**Hand-over: feeder switch for panel builders**

Visited a builder of low-voltage distribution panels. They want a three-pole, hand-operated NH3 fuse switch disconnector for 630 A feeders, with an electronic fuse monitor. Today a blown fuse is noticed only when a motor fails. We expect 20,000 a year.

**Fits to**
- NH3 fuse links of any make, IEC 60269-2, with live grip lugs: blades 6 mm thick, 150 mm over all, lugs 62 mm apart inside.
- Flat vertical plate, M8 screws.
- Cable lugs with 13 mm holes for M12, stacked up to 12 mm.
- Signal wiring on a three-pole 5.08 mm plug.

**Needs**
- 690 V, 50/60 Hz. AC-23B at 400 V, AC-22B at 690 V. With links fitted, 100 kA at 400 V and 50 kA at 690 V. Impulse 8 kV.
- At most 280 mm wide, 340 high, 190 deep when shut.
- At most 5 kg without links: one fitter holds it while starting the screws.
- Opens with no more than 400 N at the hand, and withstands a 400 N pull, locked or not.
- Links are changed without tools, away from live parts. A 12 mm finger reaches nothing live, with the switch shut or the links out.
- Can be blocked shut and sealed with wire.
- Shows which fuse or phase has failed, and reports it through a potential-free contact. Feeders run at 230 to 690 V; the panels have no auxiliary supply.
- Indoor panels at 35 °C; links lose up to 48 W each.

**Money and making**
Works cost €90 without links. We are a plastics moulder with a press shop. Final assembly is by hand, and we have no riveting or brazing line.

# The design

**What the hand and the current ask for**

A 630 A blade contact needs firm pressure. I plan 180 N on each leaf of a jaw. With friction of 0.25, a blade then drags with 2 × 180 × 0.25 = 90 N, and there are six blades.

The other hard cases are the arc on opening, a loaded carrier dropped onto its open stop, and a 400 N pull on the grip.

**Swing the fuses out, don't pull them straight**

The links themselves are the moving contacts. A carrier that pulls straight out frees all six blades at once: 6 × 90 = 540 N, over the 400 N limit.

A carrier hinged at the bottom has leverage. The grip is 244 mm from the hinge, the upper jaws 171 mm and the lower ones 43 mm. The pull is 270 × (171 + 43) / 244 = 237 N.

The swing sets the jaw spacing. A link's rear corner sweeps out to 41.7 mm above the fuse's middle, so the finger guards start at 43.5 mm and the jaws at 51 mm. Each jaw still grips 24 mm of blade.

**Three poles in 280 mm**

With air alone between the poles, the width limit allows a pitch of about 95 mm. That leaves some 24 mm between 71 mm wide links, but hot gas can cross open air. I choose 80 mm with solid phase walls. Walls on the base and on the carrier pass side by side and overlap by 16.6 mm when shut. The width is 249.4 mm.

A 1.5 mm steel housing has about 0.3 m² of sheet and weighs 3.5 kg, against about 1.1 kg for 2.5 mm plastic. The extra 2.4 kg would take the switch to 6.6 kg. The housing is therefore flame-retardant PA6-GF30, which also insulates.

**Copper in one piece**

We can't rivet or braze, so jaw and terminal tail are one 4 mm copper stamping, silver plated and used six times. Its 45 mm neck carries 630 / (45 × 4) = 3.5 A/mm². A stainless omega spring adds 90 N to each leaf; the copper gives the rest. Two M5 screws from the back hold each contact. The M12 × 35 bolt leaves 35 − 4 − 3 − 10.8 = 17.2 mm for cable lugs.

**Where the arc goes**

The upper blades leave their jaws at about 7 degrees, the lower ones at about 36. The current therefore breaks at the top, and three arc chutes do instead of six. The jaw's mouth slopes 15 degrees, more than the blade has tilted, so the blade's outer tip leaves last, under the notches of six steel plates. A cowl on the upper cover turns the gas to that pole's own vents. A sloping floor behind the grip shields the fingers.

A spring-driven snap mechanism would make the speed independent of the user. It also adds a shaft, springs and a latch. Within €90, and for infrequent operation, the hand sets the speed.

**Changing links away from live parts**

The carrier opens 70 degrees and then lifts off. Its hooks have a 7.3 mm gap, and the hinge pins are flattened to 7 mm, so they part only near the open stop. The jaws stay behind hoods and chutes with blade slots at most 8.4 mm wide.

Each link hangs by its grip lugs in two bronze clips, and a springy latch stops it sliding out. Sprung tines in the clips also tap the voltage on both sides of the fuse.

A slider on the carrier hooks 3 mm behind a rib of the base to block opening. When it is locked, a seal wire passes round its neck.

**A monitor without a supply**

A monitor on the base, fed from the same clips, would need a six-way 690 V connector at the hinge, since the carrier comes off. It rides on the carrier instead, with six short soldered leads. The user unplugs only the signal cable.

A transformer for 230 to 690 V is bulky and dear. Capacitor droppers feed the board directly from the lines, which leaves its electronics live. The key film is therefore unbroken over the keys, and a clear lens closes the display opening. A latching relay gives the isolated signal.

**Making it at 20,000 a year**

The large housing parts are injection moulded, with walls mostly 2 to 3 mm thick, draft, and slides for side features. The window is transparent polycarbonate from a polished tool. Contacts, springs and clips come from progressive dies, and the arc plates are blanked in one stroke; the contact's inside bend radius equals its thickness. The key film is embossed hot.

Bolts, nuts, washers, screws, display and key switches are bought. The board is populated by machine.

**Order of assembly**

The terminal bolts drop into the base. Each contact gets its spring, goes in from the front and is screwed from behind. Washers, nuts and both covers follow. Arc plates slide into their chutes, which snap into the upper cover.

On the fuse holder go the clips, latches, slider, window, board with its leads, and monitor shell. The film is stuck on, and the handle frame is screwed on from behind. The links slide in, and the carrier is hooked on at its open stop.

**Check against the brief**

- **Size:** met; 249.4 × 306 × 168 mm, within 280 × 340 × 190 mm.
- **Mass:** met; 4.2 kg without links, where 5 kg is allowed.
- **Opening force:** met by calculation, 237 N for the jaws and an estimated 28 N for the detent fingers that hold the carrier shut; to be measured.
- **400 N pull on the grip:** missed on paper. I estimate a peak of about 75 MPa in the carrier against the 72 MPa I allow. The carrier must be thickened where that peak lies until the sum stays under 72 MPa. Samples will be pulled.
- **400 N pull when locked:** missed on paper. If the jaws give no help, the bolt takes 400 × 244 / 190 = 514 N, at least 78 MPa, and I estimate nearly 100 MPa in the carrier's rail. The lock stops accidental opening, and it has no padlock eye. The rail needs about 100 / 72 = 1.4 times its section modulus and the bolt must grow too; they have to be worked out together, as a thicker bolt takes a wider slot in the rail. Samples will be pulled locked as well, without links, so that the jaws can't help.
- **Any make of NH3 link:** missed in part. Grip heads wider than 22 mm don't enter, so clips and entries must be enlarged for the widest heads in IEC 60269-2. The body is drawn 74 mm high. With 5 mm more at the back, its corner lies 144.5 mm above the hinge and 40 mm behind it, and sweeps out to √(144.5² + 40²) − 107 = 42.9 mm, just short of the finger guards at 43.5 mm. The standard's largest body must still be checked against that, and for its width.
- **Cable lugs, plate and signal plug:** met; 17.2 mm for lugs stacked up to 12 mm, four 9 mm holes for M8, and an opening for a 5.08 mm plug.
- **Links changed without tools:** met, with the carrier lifted off. The latch's tooth hooks 2.4 mm behind a lug; pressing the paddle swings it 4.5 degrees and lifts the tooth 35 × tan 4.5° = 2.8 mm.
- **Finger safety:** the blade slots, at most 8.4 mm wide, stop a 12 mm finger; the other openings are to be tested.
- **Sealing:** met; with the slider thrown, two 1.5 mm notches beside its neck lie in the frame's opening, over a channel 1.5 mm deep for the wire.
- **Switching, fault current and impulse:** to be tested. The hand-set speed is the main risk. The lower blades stand only about 11 mm from their jaws when open, so isolation there needs its own test.
- **Heat at 35 °C:** to be tested; air enters below and leaves at the top and sides.
- **Monitor on 230 to 690 V:** to be tested. It reports nothing while the carrier is open.
- **Cost:** not costed; parts and labour must be priced against the €90 before release. The single contact design, three chutes, hand operation and dropper supply serve it.

One more case needs a test. A loaded carrier that falls open puts an estimated 650 N on each stop lug, so first samples get a drop test.

I haven't yet drawn the stronger carrier, the stronger lock or the wider clips and entries, so the model below lacks them. All three hold up its release, since the brief asks for what each one mends.

design.py (build123d, millimetres) builds the pieces and their assembly, and ends with product, the parts list, where each made piece names the folder of its shop programs. Its other words: bodies: what moves as one, the first standing still; joins: how the copies of a body hold; joints: a tree, each at 0 in the pose drawn; holds_by: the pair that keeps a setting, or hand, or load; flexible: thin and springy; stops: copies that meet at the end of a range; followers: pushed along until they touch; order: each copy with the way it comes from, and how far; show: about six seconds of the product at work; stands: false if it is held, hung or bolted down; mounted: what a wall, door or bench holds; limbs: a latch, tab or flap that bends as part of its piece; yearly: how many are made in a year; spec: the ratings, loads, sizes and flows of such a product; turn: leaves its place by turning; tools: tool points with their payload; harnesses: wires and cables with their ends, holds and runs, cut to length. Part 1 of 2:

FILE: design.py
"""Three-pole NH3 fuse switch disconnector, 630 A 690 V, with an electronic fuse monitor.

The pieces lie on their backs: X across, Y up from the middle of the fuses, Z out of the mounting plate.
"""
from functools import cache
from math import acos, cos, radians, sin, sqrt, tan

from build123d import *


WALL, DRAFT, PLAY = 2.5, 0.55, 0.2
COVE, SHUT_OFF = 1.25, 3  # radius of inside corners, and the lean of faces on which a mould's halves shut
PILOT, SCREW_HOLE = 3.4, 4.6  # for 4.2 thread-forming screws
PITCH = 80
POLES, BARRIERS, BOTH = (-PITCH, 0, PITCH), (-PITCH / 2, PITCH / 2), (-1, 1)

# NH3 fuse link, IEC 60269-2, with the longest body; fitted by the user
BLADE_T, BLADE_H, BLADE_END, BLADE_Z = 6, 32, 75, 50
LUG_IN, LUG_T, LUG_W, LUG_H, LUG_Z = 31, 3, 20, 10, BLADE_Z + 60
FUSE_W, FUSE_END, FUSE_BACK, FUSE_FRONT = 71, 37.5, BLADE_Z - 15, LUG_Z - 1.3
LUG_THICKEST, LUG_ENTRY = 4, 13

# Base
HALF_W, BASE_END, BASE_NECK, BASE_H, JOG_Z = 124.7, 128, 125, 88, (62, 66)
DECK, DECK_T, SEAM_Z = 21, 3, 16.5
RECESS_X, INNER_X, VENT_PANEL, RECESS_Z = HALF_W - WALL, 119.8, 48, 20.5
VENT_Z, VENT_PITCH, VENT_PAIR, VENT_W, VENT_END, VENT_BREAK = 25, 11.5, 4.4, 2.2, 43, 15
VENT_COUNT, BROKEN_VENTS, EYELETS_Z, EYELET_Y = 10, (0, 6, 7), (24, 62), 5.5
SIDE_BOSSES = [(107, 24.5, 10), (107, 63, 10), (80, 43, 7), (49, 33.5, 7), (117, 72, 7)]  # Y, Z, diameter
SIDE_WINDOWS = [(99, 113, 70, 81), (116.5, 121, 76, 85), (82, 84.5, 75, 79), (86, 88.5, 75, 79), (90.5, 92, 76, 79)]
SWITCH_SEATS = [(51, 58, 54, 68), (60, 73, 68, 75)]
DETENT_Y, DETENT_Z, RIM_NOTCH_Y, RIM_NOTCH = 25, 82.5, 76, 36
MOUNT_Y, MOUNT_HOLE, MOUNT_WELL, COVER_SCREW_Y = 110, 9, 18.5, 85
RIBS_Y, KEY_RIB_Y, KEY_RIB_T = (-72, -47, 0, 47, 72), 102, 3.5
LAP_X, LAP_Y = (39.2, 41.2), 54  # the phase walls of base and holder pass side by side between the links

# Hinge: a D-shaped pin lets the hook go at the open stop only, where the carrier's weight keeps it on
PIVOT_Y, PIVOT_Z, PIN_D, PIN_FLAT, HOOK_R, OPEN = -107, 70, 10, 2, 13, 70
ARM_X, CHEEK_X, CORNER_Y, LIFT_OFF = (111.3, 115.3), (108, 111.6), -100, 25
THROAT = (17.8, 2.5, 10)  # round end of the gap that clears the corner wall
ARM = [(0, 0), (22, 2.5), (22, 5), (16, 16), (16, 26), (21, 41), (54, 41), (53.5, 25), (51, -10), (36, -35), (19, -48), (5, -48), (-12, -4)]
RIM_Z, RIM_R, PRONG, GUIDE_Y = 1.5, 8.5, 14, (-98, -78)  # a rim round the hook's mouth lands on a guide that leads it to the pin
GUIDE_Z = PIVOT_Z + RIM_Z - RIM_R - 2 * PLAY
STOPS_R, STOP_X = (42, 48), (115.7, 118.8)  # a buttressed lug on each arm's tail meets two ribs of the base
STOP_LUG = [(38, 0), (49, 0), (47, -10), (44.5, -10), (44.5, -4), (41, -4), (41, -10), (38, -10)]

# Contacts and terminals: NH3 base with M12 studs at 210; its jaws stand 102 apart, not 80, clear of the link's swing and of a finger
COPPER, JAW_Y, JAW_W, FOOT_W, TAIL_W, TAIL_END = 4, 51, 26, 45, 52, 122
STUD_Y, STUD_HOLE, WASHER_T, NUT_AF, NUT_H, HEAD_H = 105, 13, 3, 18, 10.8, 7.5
FIX_Y, FIX_D, FIX_WASHER_T = (60, 85), 5, 1.2
LEAN, JAW_R, JAW_END = 70, 1.5 * COPPER, JAW_Y + JAW_W
SHOULDER = (FOOT_W / 2 + JAW_R - (BLADE_T + COPPER) / 2 - 2 * JAW_R * (1 - cos(radians(LEAN)))) / sin(radians(LEAN))
LYRE, LEAF = [(FOOT_W / 2, 90), (4.5, LEAN), (SHOULDER, -LEAN)], 26  # straight, then bend
FACE_Z = COPPER / 2 + JAW_R + LYRE[1][0] + 2 * JAW_R * sin(radians(LEAN)) + SHOULDER * cos(radians(LEAN))
FLARE, FLARE_L, FLARE_W, MOUTH_SLOPE = 25, 4.5, 23, 15
SPRING_T, SPRING_W, SPRING_R, SPRING_Z, SPRING_LEG, SPRING_TOE = 1.5, 12, 7.5, 61, 14.5, 10
SEAT_Y, SEAT_W, SEAT_H = JAW_Y + JAW_W / 2, 8, SPRING_W + 0.5
KNEE_R = SPRING_R + SPRING_T
KNEE = acos(1 - SEAT_W / KNEE_R * sin(radians(SPRING_TOE))) - radians(SPRING_TOE)  # knee and leg each lie on one edge of the seat
KNEE_X, KNEE_Y = BLADE_T / 2 + COPPER + KNEE_R * cos(KNEE), SEAT_Y - SEAT_W / 2 + KNEE_R * sin(KNEE)
SPRING_BACK = KNEE_X - (SPRING_R + KNEE_R) * cos(radians(SPRING_TOE)) + SPRING_LEG * sin(radians(SPRING_TOE))
SPRING_REACH = KNEE_R + (SPRING_R + KNEE_R) * sin(radians(SPRING_TOE)) + SPRING_LEG * cos(radians(SPRING_TOE))
OMEGA = [(SPRING_BACK, 90 + SPRING_TOE), (SPRING_LEG, -45), (2.5, 0)]

# Covers
TOP_END, BOTTOM_END, STEP, STEP_Z, PEG_H = 164, 134, 5, 69, 4
HOOD_Y, HOOD_Z, TOP_PLATE, BOTTOM_PLATE, SLOT_W, SLOT_END, GUARD_X = 43.5, 91, 121, 111, 7.8, 87, 35
UPPER, LOWER = (TOP_END, TOP_PLATE, TOP_END - STEP - 4.5), (BOTTOM_END, BOTTOM_PLATE, BOTTOM_END - STEP)  # end, and half width and end of the hood
PEGS_X, PEG_Z, BREAK_X = (-114.5, -45, 45, 114.5), 30.5, (16, 26)
GRILLE_W, GRILLE_Z, GRILLE_BOWS = 24, (7.5, 11.7, 16, 20.2, 24.5, 35, 40.5), (51, 60)
NARROW_X, NARROW_Z = 21, [(7, 14), (18, 25), (33, 51), (59, 65)]
BREAK_Z = [(7, 27), (32, 44), (47.5, 54), (58, 65)]
SCORES_Z, SCORE_BOWS, STEP_SLOT_X = (29.5, 66.5), (45.7, 55.5), 43.5

# Arc chute, centred on its pole
CHUTE_X, CHUTE_Y, CHUTE_TOP, CHUTE_WALL, CHUTE_LEG, BARB = 18.5, (53, 90), 118, 2, (20.7, 22.1), 0.9
PLATE_T, PLATE_Y, PLATE_SLOT, PLATES_Z = 1.5, (55, CHUTE_Y[1]), 77, [90 + 4.5 * k for k in range(6)]
COWL_X, COWL_R = 17.2, 76.3
CHUTE_FOOT = [(CHUTE_Y[0], BASE_H + 0.3), (CHUTE_Y[1], BASE_H - 1.7)]  # the open side leans

# Handle frame and window
FRAME_X, FRAME_TOP, CROWN_R, CROWN_Y, CROWN_Z = 124.2, 148.5, 2450, 133, 136.4
HEEL, HEEL_R, SCOOP_R, SCOOP_Y = -96.5, 60, 80, 26
HEEL_Y = HEEL + sqrt(HEEL_R**2 - (HOOD_Z - BASE_H) ** 2)
GRIP_X, GRIP_Y, GRIP_Z, COMB_PITCH, COMB_COUNT = 78, 126, 124.5, 4.5, 34
FLOOR_Y, FLOOR_SLOPE, FLOOR_TRIM = 141, 15, 4.5  # the finger well's floor ends blunt
FLUTES_Z, FLUTE_W, PLAIN_Y, DIMPLES_Z = [94.5 + 3.8 * k for k in range(11)], 1.8, (-24, 121), (99, 119)
PANE_X, PANE_TOP, PANEL_DROP, PANE_DROP, FACE_DROP, LIP_Z = 100.2, 74, 2.6, 2.8, 7.3, 114
LAND_DROP = PANEL_DROP + WALL
FRAME_SCREWS = [(s * 110.5, y) for s in BOTH for y in (-46, 66)]

# Fuse holder, clips, latches and lock slider
HOLDER_Z, HOLDER_X, RAIL_X, LEDGE_Z, SHELF_Z, SKIRT_Z = 109, 102.3, 120.3, 119, 127.6, 95
BANDS, SHELF_Y, FLANGE_Y = [(-87, -65), (-51.5, -19.5), (19.5, 51)], (74.2, 91.8), -54
HAUNCH_Y, HAUNCH_R, HAUNCH_T, BRIDGE_L = (FLANGE_Y + 0.4, -40, DETENT_Y - 10), 3, 4, 50
CLIP_T, CLIP_R, CLIP_X, CLIP_IN, CLIP_Y = 1, 2, 17.5, 11.6, (-9.5, 9)
CLIP = [(CLIP_IN - CLIP_R, 90), (LEDGE_Z - LUG_Z - 2 * CLIP_R, -90), (CLIP_X - CLIP_IN - CLIP_T - CLIP_R, 0)]
CLIP_BARB_X, CLIP_BARB_Z = CLIP_X - 0.7, LEDGE_Z + CLIP_T + 0.15
# the lower lug seats in its slot, the upper one is free by 2.5 each way; two hairpin tines press on the neck all along
TINE_X, TOOTH_Y = BLADE_T / 2 - 0.2, [thick + PLAY - LUG_IN - LUG_T for thick in (LUG_T, LUG_THICKEST)]
TINE_TRAVEL = 0.5  # nibs at its tip and its bend stop a tine when the link is pushed sideways
CLIP_SLOT = [(4.8, -LUG_T), (4.8, 3), (5.6, 8), (4.6, 8), (3.8, 3), (3.8, -1), (4.8 - TINE_TRAVEL, -1.5), (4.8 - TINE_TRAVEL, -2),
             (TINE_X, -2), (TINE_X, 3), (3.5, 7.8), (4.2, CLIP_Y[1])]
CLIP_SLIT = [(5.8, -LUG_T), (6.8, -LUG_T), (6.8, 3), (7.6, 7.8), (6.8 + TINE_TRAVEL, 8.3), (6.8 + TINE_TRAVEL, CLIP_Y[1]), (6.8, CLIP_Y[1]), (5.8, 3)]
SIGHT_X, ENTRY_X, ENTRIES_Y = 8.6, 11.7, (-15.8, 49.5)  # the lugs' entries are wider behind the holder's face
FINGER = [(RAIL_X - WALL, HOLDER_Z), (RAIL_X, HOLDER_Z), (RAIL_X + 1, DETENT_Z + 2.8), (RECESS_X + 1.3, DETENT_Z + 0.6), (RECESS_X + 1.3, DETENT_Z),
          (RAIL_X + 0.8, DETENT_Z - 3.4), (RAIL_X - 1, DETENT_Z - 3.4)]
BAR_Y, BAR_Z, BAR_D, BAR_X, LATCH_T, LATCH_TIP, LATCH_SWING = -47, 121.5, 3, 14, 2.4, -14, 4.5
LATCH_Z, PADDLE_X, PADDLE_Y, STEM_X, ROOT_Y, ROOT_H = BAR_Z - LATCH_T / 2, 10, -57, 5, (-67.8, -65.4), 9
GATE_ROOM = 0.8  # at the cross bar's ends, for the vestige of its gate
KNOB_X, KNOB_Y, BOLT_X, BOLT_W, BOLT_T, THROW, NOSE_X = 62, 83, 103.4, 8, 4.4, 4, 34
TOE_H, SEAL_X, SEAL_W = 13, 53, 1.5

# Monitor
SHELL_X, SHELL_Y, SHELL_Z, SHELL_WALL, TAB_X = 43, (-43.5, 38), 167, 2.2, (-31.5, 1.5)
FILM, FILM_T, BEZEL = (-31, 31, -12, 26.5), 0.28, (-14.3, 4, -6, 15)  # the film is bonded on a web of 3 between bezel and keys
SCREEN, SCREEN_SIZE, MODULE = (-6, 4.5), (13, 11), (16, 15)
KEY, KEY_RISE, KEYS, KEY_STROKE, PLUNGER_D, SWITCH_H = 8.5, 0.6, [(12, 9.8), (12, -0.8), (23, 4.5)], 0.25, 3.5, 11
BOARD, BOARD_T, BOARD_Z, BOARD_HOLE = (-39.5, 39.5, -40, 30.5), 1.6, 155, 3.2
BOARD_TOP, SOCKET_X = BOARD_Z + BOARD_T, sum(TAB_X) / 2
PILLARS = [(s * 34, y) for s in BOTH for y in (-34, 25.5)]
PILLAR_D, PILLAR_BORE, PILLAR_FLOOR = 10.8, 7, BOARD_Z - 2
LEAD_X, LEAD_Y, LEAD_Z, LEAD_GAP = 24.5, (-28.5, 29), 114, 5
TAPS = {"L1": (-19.5, 28), "L2": (-3, 28), "L3": (19.5, 28), "T1": (-35.5, 15), "T2": (8.3, 28), "T3": (35.5, 15)}

SIDE, END, CUT, KEEP = Plane.YZ, Plane.XZ, Mode.SUBTRACT, Mode.INTERSECT
UPRIGHT = Pos(0, 0, BOTTOM_END + PEG_H) * Rot(90, 0, 0)


def outline(*points):
    face = Face(Wire.make_polygon(points))
    return face if face.normal_at().Z > 0 else Face(Wire.make_polygon(points[::-1]))


def even(*half):
    """An outline that is the same left and right."""
    return outline(*half, *[(-u, v) for u, v in reversed(half) if u])


def rect(u0, u1, v0, v1):
    return outline((u0, v0), (u1, v0), (u1, v1), (u0, v1))


def bar(half, v0, v1, u=0):
    return rect(u - half, u + half, v0, v1)


def tile(u, v, wide, high):
    return bar(wide / 2, v - high / 2, v + high / 2, u)


def disc(u, v, d):
    return Pos(u, v) * Face(Wire.make_circle(d / 2))


def hexagon(u, v, flats):
    return outline(*[Vector(u, v) + Vector(flats / sqrt(3), 0).rotate(Axis.Z, 60 * k) for k in range(6)])


def pad(faces, start, end, plane=Plane.XY, mode=Mode.ADD, draft=DRAFT):
    """Extrudes faces from start to end along the plane's axis; beyond 3 mm they narrow by the draft."""
    way, rise = sum(plane.z_dir), Vector(0, 0, abs(end - start))
    faces = [f for shape in (faces if isinstance(faces, list) else [faces]) for f in shape.faces()]
    solids = [Solid.extrude_taper(f, rise, draft) if draft and rise.Z > 3 else Solid.extrude(f, rise) for f in faces]
    add([plane.offset(way * start) * (s if way * (end - start) > 0 else s.mirror(Plane.XY)) for s in solids], mode=mode)


def flanks(faces, start, end, mode=Mode.ADD, draft=0):
    """The same feature on the left and the right side."""
    for s in BOTH:
        pad(faces, s * start, s * end, SIDE, mode, draft)


def across(face, half=HALF_W, mode=Mode.ADD):
    pad(face, -half, half, SIDE, mode, 0)


def cove(piece, where=lambda middle: True, radius=COVE):
    """Rounds the inside corners that a piece has so far; where picks them by their middles."""
    sides, corners = {}, []
    for face in piece.faces():
        for edge in face.edges():
            normal = face.normal_at(edge @ 0.5)
            if normal.cross(sides.setdefault(edge, normal)).dot(edge % 0.5) < -0.5 and where(edge @ 0.5):
                corners.append(edge)
    fillet(corners, radius)


def strip(path, thick, radius):
    """The section of a strip that is bent alike to both sides of its middle."""
    at, way, edges = Vector(0, thick / 2), Vector(1, 0), []
    for length, angle in path:
        left = way.rotate(Axis.Z, 90)
        rims = [at + left * s * thick / 2 for s in BOTH]
        ends, at = [p + way * length for p in rims], at + way * length
        edges += [Edge.make_line(p, q) for p, q in zip(rims, ends)]
        if angle:
            hub = at + left * (radius + thick / 2) * (1 if angle > 0 else -1)
            edges += [Edge.make_three_point_arc(*[hub + (p - hub).rotate(Axis.Z, angle * k / 2) for k in range(3)]) for p in ends]
            at, way = hub + (at - hub).rotate(Axis.Z, angle), way.rotate(Axis.Z, angle)
    edges.append(Edge.make_line(*ends))
    return Face(Wire(edges + [e.mirror(Plane.YZ) for e in edges]))


# ---- Base

def base_profile(gap=0):
    return even((BASE_END + gap, 0), (BASE_END - 0.6 + gap, JOG_Z[0]), (BASE_NECK + gap, JOG_Z[1]), (BASE_NECK - 0.3 + gap, BASE_H))


@cache
def base_room():
    with BuildPart() as room:
        pad([bar(INNER_X, -TOP_END, TOP_END), bar(RECESS_X, WALL - VENT_PANEL, VENT_PANEL - WALL)], BASE_H, DECK)
    return room.part


def catch_ribs(grow):
    """Ribs on the side walls: two pairs stop the open carrier, the last takes the lock bolt."""
    places = [(s, PIVOT_Y + r) for s in BOTH for r in STOPS_R] + [(1, KNOB_Y)]
    return [rect(s * (STOP_X[0] - grow), s * (INNER_X + 0.7 + grow), y - 2 - grow, y + 2 + grow) for s, y in places]


def hook_guides(grow):
    return [rect(s * (STOP_X[0] - grow), s * (INNER_X + 0.7 + grow), GUIDE_Y[0] - grow, GUIDE_Y[1] + grow) for s in BOTH]


@cache
def base_hollow():
    with BuildPart() as hollow:
        pad(bar(RECESS_X, WALL - BASE_END, BASE_END - WALL), 0, DECK - DECK_T)
    return hollow.part


@cache
def base_shafts():
    """Shafts from the back to the catch ribs, the hooks' guides and the hinge corners; their open sides lean."""
    lean, roof = tan(radians(SHUT_OFF)), BASE_H - 3
    with BuildPart() as shafts:
        pad([rect(s * (CHEEK_X[0] + 2), s * HALF_W, WALL - BASE_END, GUIDE_Y[1]) for s in BOTH], 0, roof)
        across(outline((-TOP_END, 0), (CORNER_Y + PLAY + lean * roof, 0), (CORNER_Y + PLAY, roof), (-TOP_END, roof)), mode=KEEP)
        for faces, top in ((catch_ribs, PIVOT_Z), (hook_guides, GUIDE_Z - WALL)):
            pad(faces(PLAY + lean * top), 0, top, draft=SHUT_OFF)
        pad(bar(INNER_X + 0.9, -TOP_END, TOP_END), 0, BASE_H, mode=KEEP)
    return shafts.part


@cache
def hinge_windows():
    with BuildPart() as windows:
        flanks(rect(PIVOT_Y - 6.2, PIVOT_Y + 8.2, PIVOT_Z - 0.1, BASE_H - 2.8), RECESS_X, CHEEK_X[0] + 2.4, draft=DRAFT)
    return windows.part


def make_base():
    ends = [(x, s) for x in POLES for s in BOTH]
    mounts = [(x, s * MOUNT_Y) for x in BARRIERS for s in BOTH]
    posts = [(x, s * COVER_SCREW_Y) for x in BARRIERS for s in BOTH]
    under = DECK - DECK_T
    with BuildPart() as base:
        across(base_profile())
        add(base_room(), mode=CUT)
        add(base_hollow(), mode=CUT)
        # phase walls, and ribs under the deck
        for end, top in ((BASE_NECK, BASE_H), (LAP_Y, HOLDER_Z - 0.6)):
            pad([bar(1.6, -end, end, s * LAP_X[0]) for s in BOTH], DECK, top)
        pad([bar(1.2, 1 - BASE_END, BASE_END - 1, x) for x in BARRIERS] + [tile(0, y, 2 * HALF_W - 2, 2.4) for y in RIBS_Y] + [disc(0, 0, 4.6)], under, 0)
        # insulated wells for four M8 mounting screws, and cored posts for the cover screws
        for end in (0, BASE_H):
            pad([disc(*p, MOUNT_WELL + 5) for p in mounts], DECK, end)
        pad([disc(*p, 13) for p in posts], DECK, BASE_H - 14)
        cove(base, lambda p: p.Z < DECK - 1)  # behind the deck
        cove(base, lambda p: DECK - 1 < p.Z < JOG_Z[0])  # in the bays
        pad([disc(*p, MOUNT_WELL) for p in mounts], BASE_H, 3, mode=CUT)
        pad([disc(*p, MOUNT_HOLE) for p in mounts], 3, 0, mode=CUT)
        pad([disc(*p, 9) for p in posts], BASE_H - 14, BASE_H)
        pad([disc(*p, 8.4) for p in posts], 0, BASE_H - 16.5, mode=CUT)
        pad([disc(*p, PILOT) for p in posts], BASE_H, BASE_H - 13.5, mode=CUT)
        # corner walls; under them, cheeks that guide the arms and carry the pins' inner ends
        pad([rect(s * CHEEK_X[0], s * CHEEK_X[1], -BASE_NECK, -JAW_END - WALL) for s in BOTH], DECK, BASE_H)
        pad([rect(s * (CHEEK_X[0] + 2), s * RECESS_X, 0.3 - BASE_NECK, CORNER_Y) for s in BOTH], BASE_H - 3, BASE_H)
        add(base_shafts(), mode=CUT)
        # pockets for the bolt heads, screw holes and keys for the contacts
        pad([hexagon(x, s * STUD_Y, NUT_AF + 5.5) for x, s in ends], under, DECK - HEAD_H - PLAY - WALL)
        pad([hexagon(x, s * STUD_Y, NUT_AF + 0.5) for x, s in ends], DECK, DECK - HEAD_H - PLAY, mode=CUT)
        pad([disc(x, s * y, FIX_D + 0.5) for x, s in ends for y in FIX_Y], DECK, under, mode=CUT)
        pad([tile(x + k * ((TAIL_W + KEY_RIB_T) / 2 + PLAY), s * KEY_RIB_Y, KEY_RIB_T, 40) for x, s in ends for k in BOTH], DECK, DECK + 3)
        # sunk side panels with accessory bosses
        rim = BASE_H - WALL
        flanks([outline(*[(s * y, z) for y, z in [(VENT_PANEL, RECESS_Z), (BASE_END - 2.7, RECESS_Z), (BASE_END - 3, JOG_Z[0] - 1), (BASE_NECK - WALL, JOG_Z[1] - 1),
                                                  (BASE_NECK - WALL, rim), (VENT_PANEL, rim)]]) for s in BOTH], HALF_W, RECESS_X, CUT)
        flanks([disc(s * y, z, d) for y, z, d in SIDE_BOSSES for s in BOTH] + [bar(1, 20, 41, s * SIDE_BOSSES[2][0]) for s in BOTH], RECESS_X, HALF_W)
        flanks([disc(s * y, z, d / 2) for y, z, d in SIDE_BOSSES for s in BOTH], HALF_W, RECESS_X - 0.4, CUT)
        flanks([rect(s * a, s * b, c, d) for a, b, c, d in SWITCH_SEATS for s in BOTH], RECESS_X, RECESS_X - 0.3, CUT)
        flanks([tile(0, SEAM_Z, 2 * TOP_END, 1)] + [tile(s * RIM_NOTCH_Y, BASE_H, RIM_NOTCH, 2) for s in BOTH], HALF_W, HALF_W - 0.8, CUT)
        # side vents and windows
        with BuildSketch(mode=Mode.PRIVATE) as vents:
            for k in range(VENT_COUNT):
                z = VENT_Z + k // 2 * VENT_PITCH + k % 2 * VENT_PAIR
                add(tile(0, z, 2 * VENT_END, VENT_W))
                if k in BROKEN_VENTS:
                    add(tile(0, z, 2 * VENT_BREAK, VENT_W), mode=CUT)
            for z in EYELETS_Z:
                add([disc(0, z, 2.5), tile(-EYELET_Y, z, 4, 2.5), tile(EYELET_Y, z, 4, 2.5)])
            with Locations([(s * DETENT_Y, DETENT_Z) for s in BOTH]):
                RectangleRounded(8.5, 4, 1.2)
            add([rect(s * a, s * b, c, d) for a, b, c, d in SIDE_WINDOWS for s in BOTH])
        flanks(vents.sketch, HALF_W, INNER_X - 1, CUT)
        # catch ribs, guides and hinge pins
        pad(catch_ribs(0), PIVOT_Z, BASE_H)
        pad(hook_guides(0), GUIDE_Z - WALL, GUIDE_Z)
        add(hinge_windows(), mode=CUT)
        flanks(disc(PIVOT_Y, PIVOT_Z, PIN_D) & bar(PIN_D, PIVOT_Z - PIN_FLAT, BASE_H, PIVOT_Y), CHEEK_X[0] + 2, RECESS_X, draft=DRAFT)
    return base.part


def tail_outline():
    return even((FOOT_W / 2, JAW_END), (FOOT_W / 2, JAW_END + COPPER), (TAIL_W / 2, JAW_END + 7), (TAIL_W / 2, TAIL_END - 4), (TAIL_W / 2 - 4, TAIL_END))


def make_contact():
    """Lyre jaw and terminal tail in one, drawn spread by the blade, 180 N a leaf."""
    top = FACE_Z + LEAF
    jaw = strip([*LYRE, (LEAF, -FLARE), (FLARE_L, 0)], COPPER, COPPER)
    with BuildPart() as contact:
        pad(jaw, JAW_Y, JAW_END, END, draft=0)
        # the mouth rises to a horn, where the blade's tip leaves last and draws the arc under the chute's notch
        across(Pos(JAW_END, top) * Rot(0, 0, MOUTH_SLOPE) * bar(2 * JAW_W, 0, LEAF), mode=CUT)
        with BuildPart(mode=Mode.PRIVATE) as flares:
            pad(jaw & bar(FOOT_W, top, top + LEAF), JAW_END - FLARE_W, JAW_END, END, draft=0)
        add(flares.part.rotate(Axis((0, JAW_END, top), (1, 0, 0)), MOUTH_SLOPE))
        pad(tail_outline(), 0, COPPER, draft=0)
        pad([disc(0, STUD_Y, STUD_HOLE)] + [disc(0, y, FIX_D) for y in FIX_Y], 0, COPPER, mode=CUT, draft=0)
        across(tile(SEAT_Y, SPRING_Z - DECK, SEAT_W, SEAT_H), mode=CUT)  # seats for the spring's knees
    return contact.part


def make_contact_spring():
    """An omega of hard strip, drawn as fitted.."""
    with BuildPart() as spring:
        pad(strip(OMEGA, SPRING_T, SPRING_R), -SPRING_W / 2, SPRING_W / 2, END, draft=0)
    return spring.part


# ---- Covers and arc chutes

def channel_floor(end):
    return max(end - STEP, BASE_END + 3)


@cache
def cover_room(end, plate, plate_end):
    with BuildPart() as room:
        pad(bar(RECESS_X, 0, end - 2.2), 0, STEP_Z - WALL)
        pad([bar(5.4, channel_floor(end) - 2.7, end + 1, x) for x in BARRIERS], STEP_Z, 4, mode=CUT)
        pad(bar(RECESS_X, 0, end - STEP - 1.7), 0, BASE_H - WALL)
        pad(bar(plate - 1.7, 0, plate_end - 1.7), 0, BASE_H)
    return room.part


@cache
def blade_slots():
    with BuildPart() as slots:
        pad([Pos(x, 0) * even((SLOT_W / 2 - 0.3, BLADE_Z - 2), (SLOT_W / 2, HOOD_Z)) for x in POLES], HOOD_Y, JAW_Y + COVE, END)
    return slots.part


def bow(half, z, sag, wide):
    """A curved slot."""
    arcs = [Edge.make_three_point_arc((-half, v), (0, v + sag), (half, v)) for v in (z - wide / 2, z + wide / 2)]
    return Face(Wire(arcs + [Edge.make_line(arcs[0] @ k, arcs[1] @ k) for k in (0, 1)]))


def cover(end, plate, plate_end, walls=()):
    """A terminal cover with its contact hood and three break-out cable entries."""
    step, (inner, outer), room = end - STEP, BREAK_X, cover_room(end, plate, plate_end)
    with BuildPart() as shell:
        pad(bar(HALF_W, -1, BASE_H), BASE_NECK - 1, end, END)
        pad(bar(plate, BASE_NECK - 1, plate_end), BASE_H - 1, BASE_H)
        across([base_profile(PLAY), rect(0, end, -1, 0), outline((step, STEP_Z + 0.5), (end, STEP_Z), (end, HOOD_Z), (step, HOOD_Z))], mode=CUT)
        pad(bar(plate, HOOD_Y, plate_end), BASE_H, HOOD_Z)
        fillet(shell.edges().group_by(Axis.Z)[-1], 1)
        # phase walls, and finger guards with deep lips before the jaws
        with BuildPart(mode=CUT):
            add(room)
            for x in walls:
                pad(bar(1.6, BASE_NECK - PLAY, step - 0.7, x), BASE_H, DECK + 0.5, mode=CUT)
        reach = min(plate, INNER_X - 1)
        pad([rect(max(x - GUARD_X, -reach), min(x + GUARD_X, reach), HOOD_Y, HOOD_Y + 2.7) for x in POLES], BASE_H, DECK + 4)
        pad([bar(SLOT_W / 2 + WALL, HOOD_Y + 1, JAW_Y - PLAY, x) for x in POLES], BASE_H, BLADE_Z - 2 - WALL)
        cove(shell, lambda p: room.is_inside(p, 0.01) and abs(p.Y - BASE_NECK) > 2 * PLAY)  # but not where the base's walls butt
        pad(even((117, -0.5), (112, 4.2)), end, BASE_END, END, CUT)
        # channels between the poles, and pegs for an extension shroud
        pad([bar(2.6, 8, STEP_Z + 2, x) for x in BARRIERS], end, channel_floor(end), END, CUT)
        pad([bar(1.2, 72, 83, s * STEP_SLOT_X) for s in BOTH], step, step - 3, END, CUT)
        pad([tile(x, PEG_Z, 2.6, 5) for x in PEGS_X], end, end + PEG_H, END, draft=3)
        flanks(rect(BASE_END, end, SEAM_Z - 0.5, SEAM_Z + 0.5), HALF_W, HALF_W - 0.8, CUT)
        pad([rect(s * (PITCH + outer), s * HALF_W, SEAM_Z - 0.5, SEAM_Z + 0.5) for s in BOTH], end, end - 0.6, END, CUT)
        # blade slots, screw holes and slits for the base's phase walls
        add(blade_slots(), mode=CUT)
        pad([bar(SLOT_W / 2, 0, SLOT_END, x) for x in POLES] + [disc(x, COVER_SCREW_Y, SCREW_HOLE) for x in BARRIERS]
            + [bar(1.3, 0, LAP_Y, s * LAP_X[0]) for s in BOTH], HOOD_Z, BASE_H, mode=CUT)
        with BuildSketch(mode=Mode.PRIVATE) as score:
            with Locations((0, STEP_Z)):
                RectangleRounded(2 * outer + 1, 29, 4)
                RectangleRounded(2 * outer - 1, 27, 3, mode=CUT)
            add(bar(30, 0, STEP_Z + 0.6), mode=CUT)
        with Locations([(x, 0) for x in POLES]):
            # vent slots and break-out slits
            pad([tile(0, z, GRILLE_W, 2) for z in GRILLE_Z] + [bow(GRILLE_W / 2, z, 2, 2) for z in GRILLE_BOWS]
                + [bar(1, *z, s * NARROW_X) for z in NARROW_Z for s in BOTH]
                + [bar(0.8, *z, s * x) for z in BREAK_Z for x in BREAK_X for s in BOTH], end, end - 3, END, CUT)
            # score lines
            pad([bar(0.8, 0, STEP_Z + 1, s * x) for x in BREAK_X for s in BOTH] + [tile(0, SCORES_Z[0], 2 * outer, 1.2), tile(0, SCORES_Z[1], 2 * inner, 1.2)]
                + [bow(inner, z, 2.5, 1.2) for z in SCORE_BOWS] + [tile(s * NARROW_X, SCORE_BOWS[1], outer - inner, 1.2) for s in BOTH], end, end - 1, END, CUT)
            pad([bar(0.6, STEP_Z - 0.6, STEP_Z + 1, s * x) for x in BREAK_X for s in BOTH], end, step, END, CUT)
            pad([score.sketch, bow(inner, STEP_Z + 1.3, 7, 1.2)], step, step - 0.8, END, CUT)
    return shell.part


@cache
def cowls(wall):
    """Cowls that turn each chute's gas under the hood, to its own pole's grille; or what lies a wall inside them."""
    with BuildPart() as cowl:
        pad([bar(COWL_X - wall, CHUTE_Y[1] + PLAY - wall, TOP_END, x) for x in POLES], BASE_H, CHUTE_TOP - wall, draft=SHUT_OFF if wall else DRAFT)
        across(disc(SCOOP_Y, BASE_H - 2, 2 * (COWL_R - wall)), mode=KEEP)
    return cowl.part


def make_upper_cover():
    mouth, hook = CHUTE_Y[1] + PLAY, CHUTE_LEG[1] + 0.1
    with BuildPart() as upper:
        add(cover(*UPPER, BARRIERS))
        # the cowls shut the arc plates in; windows locate the chutes; holes for their hooks and the lock bolt
        add(cowls(0))
        add(cowls(WALL), mode=CUT)
        pad([bar(half, start - PLAY, mouth, x) for x in POLES for half, start in ((CHUTE_X + 0.5, CHUTE_Y[0]), (hook, CHUTE_Y[1] - 8))]
            + [rect(PITCH + hook, BOLT_X + BOLT_W + THROW + 1, KNOB_Y - 4.5, KNOB_Y + 3)], HOOD_Z, BASE_H, mode=CUT)
        cove(upper, lambda p: mouth + 1 < p.Y < SCOOP_Y + COWL_R)
    return upper.part


def make_lower_cover():
    with BuildPart() as lower:
        add(cover(*LOWER))
        pad(bar(BOTTOM_PLATE - 6, BOTTOM_END - STEP - 6.5, BOTTOM_END), HOOD_Z, HOOD_Z - 1, mode=CUT)  # label recess
    return lower.part


@cache
def chute_room():
    inside, roof = CHUTE_X - CHUTE_WALL, CHUTE_TOP - CHUTE_WALL
    with BuildPart() as room:
        pad(bar(inside - 1.2, BASE_H - 2, roof), CHUTE_Y[1], PLATE_Y[0], END)  # open toward the jaw
        pad(bar(inside + 0.6, BASE_H - 2, roof), CHUTE_Y[1], PLATE_SLOT + 3, END)
        pad([bar(inside + 0.4, z - 0.35, z + PLATE_T + 0.35) for z in PLATES_Z], PLATE_SLOT + 3, PLATE_Y[0], END)  # grooves for the plates
        across(outline(*CHUTE_FOOT, (CHUTE_Y[1], roof), (PLATE_SLOT + 4, roof), (CHUTE_Y[0], roof - 1.5)), mode=KEEP)  # the roof leans along the slot
    return room.part


def make_arc_chute():
    catch, (inner, outer) = BASE_H - PLAY, CHUTE_LEG
    hook = [(CHUTE_X - 1, 106), (outer, 106), (outer, catch), (outer + BARB, catch), (outer + BARB, catch - 0.6),
            (outer - 0.3, catch - 3), (inner, catch - 3), (inner, 104), (CHUTE_X - 1, 104)]
    with BuildPart() as chute:
        pad([bar(CHUTE_X + 0.3, BASE_H - 2, CHUTE_TOP), bar(CHUTE_X + 1.5, HOOD_Z, HOOD_Z + WALL)], CHUTE_Y[1], CHUTE_Y[0], END)
        across(outline(*CHUTE_FOOT, (CHUTE_Y[1], DECK), (CHUTE_Y[0], DECK)), mode=CUT)
        pad([outline(*[(s * x, z) for x, z in hook]) for s in BOTH], CHUTE_Y[1], CHUTE_Y[1] - 8, END)
        add(chute_room(), mode=CUT)
        pad(bar(SLOT_W / 2 + 0.3, BASE_H - 2, CHUTE_TOP + 2), CHUTE_Y[0], PLATE_SLOT + 1, END, CUT)
    return chute.part


def plate_outline():
    half = CHUTE_X - CHUTE_WALL
    return even((0, PLATE_SLOT + 6), (SLOT_W / 2 + 1, PLATE_SLOT), (SLOT_W / 2 + 1, PLATE_Y[0]), (half, PLATE_Y[0]), (half, PLATE_Y[1]))


def make_arc_plate():
    with BuildPart() as plate:
        with BuildSketch() as blank:
            add(plate_outline())
            fillet(blank.vertices(), PLATE_T / 2)
        extrude(amount=PLATE_T)
    return plate.part


# ---- Carrier

def crown(y):
    """How far the carrier's curved front stands out at y."""
    return CROWN_Z - (y - CROWN_Y) ** 2 / (2 * CROWN_R)


def side_view(drop, rim):
    """The carrier from the side, drop under its crown and rim inside its ends."""
    plan = disc(HEEL_Y, BASE_H, 2 * (HEEL_R - rim)) + outline((HEEL_Y, HOOD_Z), (FRAME_TOP - rim, HOOD_Z), (FRAME_TOP - rim - 0.6, 150), (HEEL_Y, 150))
    return plan & bar(TOP_END, HOOD_Z, 150) & disc(CROWN_Y, CROWN_Z - CROWN_R, 2 * (CROWN_R - drop))


def along_crown(section):
    """A section, given across and from the crown, swept down the front."""
    return Solid.revolve(Pos(0, CROWN_Y, CROWN_Z) * (END * section), 6, Axis((0, CROWN_Y, CROWN_Z - CROWN_R), (1, 0, 0)))


def well_floor(wall):
    """What lies behind the sloping floor of the finger well, which shields the hand as the switch opens."""
    return Pos(FLOOR_Y, HOOD_Z) * Rot(0, 0, -FLOOR_SLOPE) * rect(-50, -FLOOR_TRIM, -30, -wall)


@cache
def finger_recess(wall):
    """The dished front and the scoop under the grip, or what lies a wall behind them."""
    with BuildSketch() as section:
        if wall:
            add(even((70, -19), (85, -10.8), (99, -LAND_DROP - 0.2), (99, -LAND_DROP), (105.5, -LAND_DROP), (110, 0)))
        else:
            with BuildLine():
                ThreePointArc((70, -16.3), (99.5, -PANEL_DROP), (119, 0.1))
                Polyline((119, 0.1), (119, 5), (0, 5), (0, -16.3), (70, -16.3))
            make_face()
            mirror(about=Plane.YZ)
    hump = disc(SCOOP_Y, BASE_H, 2 * (SCOOP_R - wall)) + rect(-TOP_END, SCOOP_Y, 0, 150)
    with BuildSketch() as brow:
        add(hump & disc(CROWN_Y, CROWN_Z - CROWN_R, 2 * (CROWN_R - PANEL_DROP - wall)))
        if wall:
            fillet(brow.vertices().sort_by(Axis.Y)[-1], COVE)
    with BuildPart() as recess:
        add(along_crown(section.face()))
        pad(bar(GRIP_X + 0.2 + wall, SCOOP_Y, TOP_END), 140, HOOD_Z)
        pad(bar(HALF_W, -TOP_END, GRIP_Y + wall), 140, HOOD_Z, mode=KEEP)
        across(brow.sketch, mode=CUT)
        across(well_floor(wall), mode=CUT)
    return recess.part


@cache
def grip_room():
    """Finger room and ribs behind the grip."""
    with BuildPart() as room:
        pad(bar(GRIP_X - 0.4, BASE_H, GRIP_Z), FRAME_TOP + 2, GRIP_Y - 1, END)
        pad([bar(1.3, GRIP_Z - 1, CROWN_Z - 3.3, (k - (COMB_COUNT - 1) / 2) * COMB_PITCH) for k in range(COMB_COUNT)], FRAME_TOP + 1, GRIP_Y + 3, END)
        across(well_floor(0), mode=CUT)
    return room.part


@cache
def frame_room():
    """All that is hollow from behind."""
    with BuildPart() as room:
        across(side_view(3, WALL))
        pad(bar(FRAME_X - 2.8, -TOP_END, TOP_END), HOOD_Z, 140, mode=KEEP)
        add(finger_recess(WALL), mode=CUT)
        pad(bar(GRIP_X + 0.2 + WALL, GRIP_Y, TOP_END), 140, HOOD_Z, mode=CUT)
        # when open, the heel clears the lower cover and the base
        pad(bar(BOTTOM_PLATE + 1.5, HEEL - 2, HEEL + 10), HOOD_Z, 103, draft=SHUT_OFF)
        across(Pos(PIVOT_Y, PIVOT_Z) * Rot(0, 0, -OPEN) * rect(-22, 0, 0, BASE_H - PIVOT_Z + 1))
    return room.part


def flute_start(z):
    """Where a side groove runs out against the heel or the crown."""
    heel = HEEL_Y - sqrt((HEEL_R - WALL) ** 2 - (z - BASE_H) ** 2)
    return max(heel, CROWN_Y - sqrt(2 * CROWN_R * (CROWN_Z - WALL - z)))


def make_handle_frame():
    with BuildPart() as frame:
        across(side_view(0, 0), FRAME_X)
        fillet(frame.edges().filter_by(Axis.X).sort_by(Axis.Z)[-1], 1)
        add([along_crown(outline((s * 117, 0.15), (s * 125, -0.9), (s * 125, 1))).rotate(Axis((0, CROWN_Y, CROWN_Z - CROWN_R), (1, 0, 0)), -0.5) for s in BOTH], mode=CUT)
        add(finger_recess(0), mode=CUT)
        add(frame_room(), mode=CUT)
        cove(frame, lambda p: abs(p.X) > RAIL_X or p.Y > GRIP_Y + 1)
        cove(frame, lambda p: abs(p.X) < GRIP_X + 1 and SHELF_Y[1] < p.Y < GRIP_Y - 1)  # round the floor of the finger well
        add(grip_room(), mode=CUT)
        pad(bar(PANE_X + 0.5, -TOP_END, PANE_TOP + PLAY), 140, HOOD_Z, mode=CUT)
        with BuildSketch(Plane.XY.offset(CROWN_Z)):
            with Locations((KNOB_X, KNOB_Y)):
                RectangleRounded(14, 8, 1.8)
        extrude(amount=-7, mode=CUT)
        # fluted sides with two plain bands
        with BuildSketch(mode=Mode.PRIVATE) as flutes:
            add([rect(flute_start(z), FRAME_TOP - 3, z - FLUTE_W / 2, z + FLUTE_W / 2) for z in FLUTES_Z])
            add([bar(6, HOOD_Z, 140, y) for y in PLAIN_Y] + [tile(PLAIN_Y[1] + 10, 130.6, 9, 7)], mode=CUT)
            add([disc(y, z, 7.5) for y in PLAIN_Y for z in DIMPLES_Z] + [disc(PLAIN_Y[1] + 10.5, 130.6, 5)])
            add([bar(1.3, *z, y + s * 2.6) for y, top in zip(PLAIN_Y, (128, 133)) for z in ((105, 113), (125, top)) for s in BOTH])
        flanks(flutes.sketch, FRAME_X, FRAME_X - 1.2, CUT)
        # screw bosses
        for x, y in FRAME_SCREWS:
            pad(disc(x, y, 8.8), crown(y) - 2.2, HOLDER_Z + WALL)
            pad(disc(x, y, PILOT), HOLDER_Z + WALL, crown(y) - 3.2, mode=CUT)
    return frame.part


def lead_slots():
    return [tile(s * LEAD_X, y, 6, 10) for s in BOTH for y in LEAD_Y]


def make_window():
    with BuildPart() as window:
        across(side_view(PANE_DROP, 0.3) - side_view(PANE_DROP + WALL, 0.3 + WALL), PANE_X)
        cove(window)
        pad(bar(PANE_X, -TOP_END, TOP_END), LIP_Z, 140, mode=KEEP)
        flanks(side_view(LAND_DROP, WALL + 0.1) - side_view(FACE_DROP, 4.8), PANE_X - 2.7, PANE_X + 5)  # flanges behind the frame
        pad(bar(HALF_W, -TOP_END, PANE_TOP), LIP_Z, 140, mode=KEEP)
        cove(window, lambda p: abs(p.X) > PITCH, COVE / 2)
        pad([disc(*p, PILLAR_D + 2 * PLAY) for p in PILLARS] + lead_slots(), LIP_Z, 140, mode=CUT, draft=0)  # under the monitor
    return window.part


def clip_pockets(grow):
    """Seats of a pole's two clips and its latch."""
    seats = [bar(CLIP_X + PLAY + grow, s * LUG_IN + CLIP_Y[0] - PLAY - grow, s * LUG_IN + CLIP_Y[1] + PLAY + grow) for s in BOTH]
    return seats + [tile(0, BAR_Y, 2 * (BAR_X + max(GATE_ROOM, 0.3 + grow)), BAR_D + 0.6 + 2 * grow), bar(PADDLE_X + 0.5 + grow, BANDS[1][0] - 1, -LUG_IN)]


def phase_walls(half, start, end):
    return [bar(half, start, end, s * (LAP_X[1] - 0.6)) for s in BOTH]


def clip_windows():
    return [bar(CLIP_IN + CLIP_T + CLIP_R, s * LUG_IN + CLIP_Y[0] - PLAY, s * LUG_IN + CLIP_Y[1] + PLAY) for s in BOTH]


def shelf(half, top):
    """The lock slider's shelf, or the room under it; both ends lean."""
    with BuildPart() as block:
        pad(bar(half, 0, TOP_END), HOLDER_Z, top)
        pad(bar(HALF_W, *SHELF_Y), HOLDER_Z, top, mode=KEEP, draft=SHUT_OFF)
    return block.part


@cache
def holder_room():
    """The hollow backs of the cross bands and the shelf."""
    with BuildPart() as room:
        pad([bar(HOLDER_X - WALL, a + 2, b - 2) for a, b in BANDS], HOLDER_Z, SHELF_Z)
        across(side_view(FACE_DROP + WALL, 7), mode=KEEP)
        with Locations([(x, 0) for x in POLES]):
            pad(clip_pockets(2.7) + [bar(ENTRY_X + 2, LUG_IN, BANDS[2][1])], SHELF_Z, LEDGE_Z - WALL, mode=CUT)
            pad(bar(STEM_X + 2, ROOT_Y[0] - 2, ROOT_Y[1]), SHELF_Z, HOLDER_Z, mode=CUT)
        add(shelf(HOLDER_X - 3, SHELF_Z - WALL))
        pad(phase_walls(1.6, -TOP_END, TOP_END), SHELF_Z, HOLDER_Z, mode=CUT)
    return room.part


@cache
def holder_entries():
    """Ways in from the back for the clips and the grip lugs, windows under the barbs, and the wells of the monitor's screws."""
    with BuildPart() as entries:
        with Locations([(x, 0) for x in POLES]):
            pad(clip_windows(), HOLDER_Z, LEDGE_Z - WALL)
            pad([tile(s * (CLIP_X - 0.4), k * LUG_IN, 1.8, 9) for s in BOTH for k in BOTH], LEDGE_Z - WALL - 0.5, CLIP_BARB_Z, draft=SHUT_OFF)
            for s, end, over in zip(BOTH, ENTRIES_Y, (1.5, 4.5)):
                pad(bar(ENTRY_X, s * LUG_IN + CLIP_Y[1] - 1.5, end), HOLDER_Z, LUG_Z + LUG_H + over, draft=SHUT_OFF)
        pad(bar(HALF_W, -TOP_END, BANDS[2][1] - 2), HOLDER_Z, SHELF_Z, mode=KEEP)
        pad([disc(*p, PILLAR_BORE) for p in PILLARS], HOLDER_Z, PILLAR_FLOOR)
    return entries.part


@cache
def lead_notches():
    """Where the sense leads cross the phase walls.."""
    with BuildPart() as notches:
        pad([wall for y in LEAD_Y for wall in phase_walls(2.5, y + LEAD_GAP / 2 - 2.2, y + LEAD_GAP / 2 + 2.2)], SHELF_Z, LEAD_Z - 1.5, draft=SHUT_OFF)
    return notches.part


def when_open(face):
    """An outline on the arm, given from the pivot as it stands at the open stop."""
    return Pos(PIVOT_Y, PIVOT_Z) * Rot(0, 0, -OPEN) * face


def arm_outline(ease=0):
    front, back, flare = (PIN_D + PLAY) / 2 + ease, -PIN_FLAT - PLAY - ease, 7
    mouth = outline((0, front), (-6, front), (-PRONG - 1, front + flare), (-PRONG - 1, back - flare), (-6, back), (0, back))
    plate = Pos(PIVOT_Y, PIVOT_Z) * (outline(*ARM) + disc(0, 0, 2 * HOOK_R) - disc(*THROAT)) + when_open(rect(-PRONG, 0, 1 - HOOK_R, 0))
    return plate - when_open(mouth + disc(0, 0, 2 * front))


@cache
def between_arms():
    with BuildPart() as room:
        pad(bar(ARM_X[0] + 0.9, -TOP_END, TOP_END), DECK, HOLDER_Z)
    return room.part


@cache
def haunches():
    """The rails' skirts deepen and curve into the arms, to bear the loaded carrier's fall onto its open stop.."""
    (root, full, out), inner, corner = HAUNCH_Y, RAIL_X - WALL, RAIL_X - HAUNCH_T
    with BuildPart() as skirts:
        with BuildSketch(mode=Mode.PRIVATE) as plan:
            add([rect(inner, RAIL_X, root, DETENT_Y - 5), outline((corner, root), (inner, root), (inner, full)), rect(corner - HAUNCH_R - 1, RAIL_X, FLANGE_Y - 1, root)])
            fillet(plan.vertices().sort_by_distance((corner, root))[0], HAUNCH_R)
        pad(plan.sketch, HOLDER_Z, HOOD_Z)
        across(outline((full, HOOD_Z), (out, SKIRT_Z), (DETENT_Y, SKIRT_Z), (DETENT_Y, HOOD_Z)), mode=CUT)
        mirror(about=SIDE)
    return skirts.part

def make_fuse_holder():
    top, bottom = SHELF_Y[1], BANDS[0][0]
    barb = [(0, 0), (0, 0.5), (1.1, 2.9), (1.1, 0)]  # a clip's flanges spring in behind it
    with BuildPart() as holder:
        add(shelf(HOLDER_X, SHELF_Z))
        pad([bar(HOLDER_X, *y) for y in BANDS] + phase_walls(1.4, bottom, KNOB_Y)
            + [rect(s * (HOLDER_X - 2.8), s * HOLDER_X, bottom, KNOB_Y) for s in BOTH]
            + [bar(SIGHT_X + 2, -LUG_IN, LATCH_TIP + WALL, x) for x in POLES], HOLDER_Z, SHELF_Z)
        pad([bar(ENTRY_X + 2, -LUG_IN, ENTRIES_Y[0] + 2, x) for x in POLES], HOLDER_Z, LEDGE_Z, draft=SHUT_OFF)
        cove(holder, lambda p: p.Y < BANDS[2][1] and all(abs(p.X - x) > CLIP_X for x in POLES))  # between the bands
        across(side_view(FACE_DROP, 4.9), mode=KEEP)
        add(holder_room(), mode=CUT)
        cove(holder, lambda p: holder_room().distance_to(p) < 0.01)
        # an apron, notched for the cover's screws, shuts the lower end to a finger; the phase walls reach back to the hoods
        pad([bar(ARM_X[0] + 1.5, bottom, bottom + 2)] + [tile(s * LAP_X[1], 0, 1.6, 2 * COVER_SCREW_Y - 11) for s in BOTH], HOLDER_Z, HOOD_Z + 0.8)
        pad([bar(5.5, bottom - 1, bottom + 3, x) for x in BARRIERS], HOOD_Z, HOOD_Z + 4.3, mode=CUT)
        add([holder_entries(), lead_notches()], mode=CUT)
        with Locations([(x, 0) for x in POLES]):
            pad(clip_pockets(0), SHELF_Z, LEDGE_Z, mode=CUT)
            pad(clip_windows(), SHELF_Z, LEDGE_Z - WALL, mode=CUT)
            for y, end in ((-LUG_IN, LATCH_TIP + 0.5), (LUG_IN, LUG_IN + LUG_ENTRY + 2)):
                pad(bar(SIGHT_X, y, end), SHELF_Z, HOLDER_Z, mode=CUT)
                pad([outline(*[(s * (CLIP_BARB_X + x), CLIP_BARB_Z + z) for x, z in barb]) for s in BOTH], y - 4, y + 4, END, draft=0)
            # stop for the latch's paddle, and socket for its root
            pad(bar(1.2, PADDLE_Y + 3.5, BANDS[1][0] + 1), HOLDER_Z, LEDGE_Z - 3)
            pad(bar(STEM_X + 2, ROOT_Y[1] - 0.5, ROOT_Y[1] + 2), HOLDER_Z, LATCH_Z)
            pad(bar(STEM_X + PLAY, ROOT_Y[0] - PLAY, PADDLE_Y), LATCH_Z, LATCH_Z + LATCH_T, mode=CUT)
            pad(bar(STEM_X + 0.15, ROOT_Y[0] - 0.1, ROOT_Y[1] + 0.1), LATCH_Z, LATCH_Z - ROOT_H - 0.3, mode=CUT)
        # guide ribs, two detent notches and the seal wire's channel for the lock slider
        pad([tile(KNOB_X, KNOB_Y + s * 6.9, 28, 1.4) for s in BOTH], SHELF_Z, SHELF_Z + 2)
        pad([outline((x - 1.5, SHELF_Z + 0.3), (x, SHELF_Z - 1), (x + 1.5, SHELF_Z + 0.3)) for x in (NOSE_X, NOSE_X + THROW)], KNOB_Y - 5, KNOB_Y + 5, END, CUT, 0)
        pad(disc(KNOB_Y, SHELF_Z + 3.5, 10), SEAL_X + THROW - SEAL_W / 2, SEAL_X + THROW + SEAL_W / 2, SIDE, CUT)
        # pillars for the monitor
        for x, y in PILLARS:
            pad(disc(x, y, PILLAR_D), crown(y) - FACE_DROP - 1, BOARD_Z)
        pad([disc(*p, PILLAR_BORE) for p in PILLARS], HOLDER_Z, PILLAR_FLOOR, mode=CUT)
        pad([disc(*p, BOARD_HOLE) for p in PILLARS] + lead_slots(), LEDGE_Z, BOARD_Z, mode=CUT, draft=0)
        # hinge arms with their rims and stop lugs, side rails and detent fingers
        with BuildPart():
            flanks(arm_outline(), ARM_X[0], ARM_X[1], draft=1)
            add(between_arms(), mode=CUT)
        rim = when_open(disc(1, RIM_Z, 2 * RIM_R) + rect(-9, 1, RIM_Z - RIM_R, RIM_Z + RIM_R)) & arm_outline(0.08)  # its mouth follows the arm's draft
        flanks([rim, when_open(outline(*STOP_LUG))], ARM_X[1] - 1, STOP_X[1], draft=DRAFT)
        flanks([outline((FLANGE_Y - WALL, HOOD_Z), (FLANGE_Y + 0.1, HOOD_Z), (FLANGE_Y + 0.3, HOLDER_Z + 1), (FLANGE_Y - WALL, HOLDER_Z + 1)),
                rect(bottom + 1, FLANGE_Y, HOOD_Z, HOOD_Z + HAUNCH_T)], ARM_X[1], RAIL_X, draft=DRAFT)
        pad([rect(s * (HOLDER_X - 1), s * RAIL_X, bottom, top) for s in BOTH], HOLDER_Z, HOLDER_Z + WALL)
        pad([rect(s * (RAIL_X - WALL), s * RAIL_X, *y) for s in BOTH for y in ((FLANGE_Y, DETENT_Y - 5), (DETENT_Y + 5, top))], HOLDER_Z, SKIRT_Z)
        pad([tile(s * (RAIL_X - WALL / 2), DETENT_Y, WALL, BRIDGE_L) for s in BOTH], HOLDER_Z + WALL, SHELF_Z - 4)  # ribs bridge the fingers' gaps
        pad([rect(HOLDER_X - 1, RAIL_X, KNOB_Y + s * 3.5, KNOB_Y + s * 6) for s in BOTH], HOLDER_Z + WALL, SHELF_Z - 4)
        cove(holder, lambda p: abs(p.X) > HOLDER_X - 0.5 and p.Z > HOOD_Z + 1 and bottom + 3 < p.Y < top - 0.5 and abs(p.Y - FLANGE_Y) > 1.5)  # along the rails
        add(haunches())
        pad([disc(*p, SCREW_HOLE) for p in FRAME_SCREWS] + [tile(BOLT_X + (BOLT_W + THROW) / 2, KNOB_Y, BOLT_W + THROW, BOLT_T + 2 * PLAY)], HOLDER_Z, HOLDER_Z + 3, mode=CUT)
        pad([outline(*[(s * x, z) for x, z in FINGER]) for s in BOTH], DETENT_Y - 3, DETENT_Y + 3, END, draft=0)
    return holder.part


def make_lug_clip():
    """A channel whose slot takes the neck of an NH grip lug; its tines, drawn unsprung, are the voltage tap."""
    with BuildPart() as clip:
        pad(strip(CLIP, CLIP_T, CLIP_R), *CLIP_Y, END, draft=0)
        pad([even(*CLIP_SLOT)] + [outline(*[(s * x, y) for x, y in CLIP_SLIT]) for s in BOTH], 0, CLIP_T, mode=CUT)
    return clip.part


def make_fuse_latch():
    """A tongue on a springy stem: its tooth drops behind the lower grip lug, and its paddle lifts it."""
    back, front, (step, tooth), point = LATCH_Z, LATCH_Z + LATCH_T, TOOTH_Y, LUG_Z + LUG_H - 2.4
    with BuildPart() as latch:
        with BuildSketch(Plane.XY.offset(back)):
            add(even((6, LATCH_TIP), (6, -20), (8, -24), (8, -36), (5.5, BAR_Y + 2), (5.5, BAR_Y), (PADDLE_X, BAR_Y),
                     (PADDLE_X, PADDLE_Y), (STEM_X, PADDLE_Y), (STEM_X, ROOT_Y[0])))
            add([even((6, step), (6, -36), (3.8, -43)), bar(PADDLE_X - 2.5, PADDLE_Y + 2, BAR_Y)], mode=CUT)
        extrude(amount=LATCH_T)
        across(disc(BAR_Y, BAR_Z, BAR_D), BAR_X)
        # ramped tooth; its second step takes thick or low lugs
        across(outline((step, back), (step, point + 1.3), (tooth, point + 1.3), (tooth, point), (tooth + 1, point), (tooth + 8, back)), 5.5)
        across(outline((LATCH_TIP - 12, front), (LATCH_TIP, front - 1.2), (LATCH_TIP, front)), mode=CUT)  # the lifted tip clears the window
        pad(bar(PADDLE_X, PADDLE_Y, PADDLE_Y + 2), back, SKIRT_Z)  # release paddle
        # root with crush ribs, 0.2 tight; the window shuts it in
        pad([bar(STEM_X, *ROOT_Y)] + [disc(s * STEM_X / 2, sum(ROOT_Y) / 2, LATCH_T + 0.4) for s in BOTH], back, back - ROOT_H)
    return latch.part
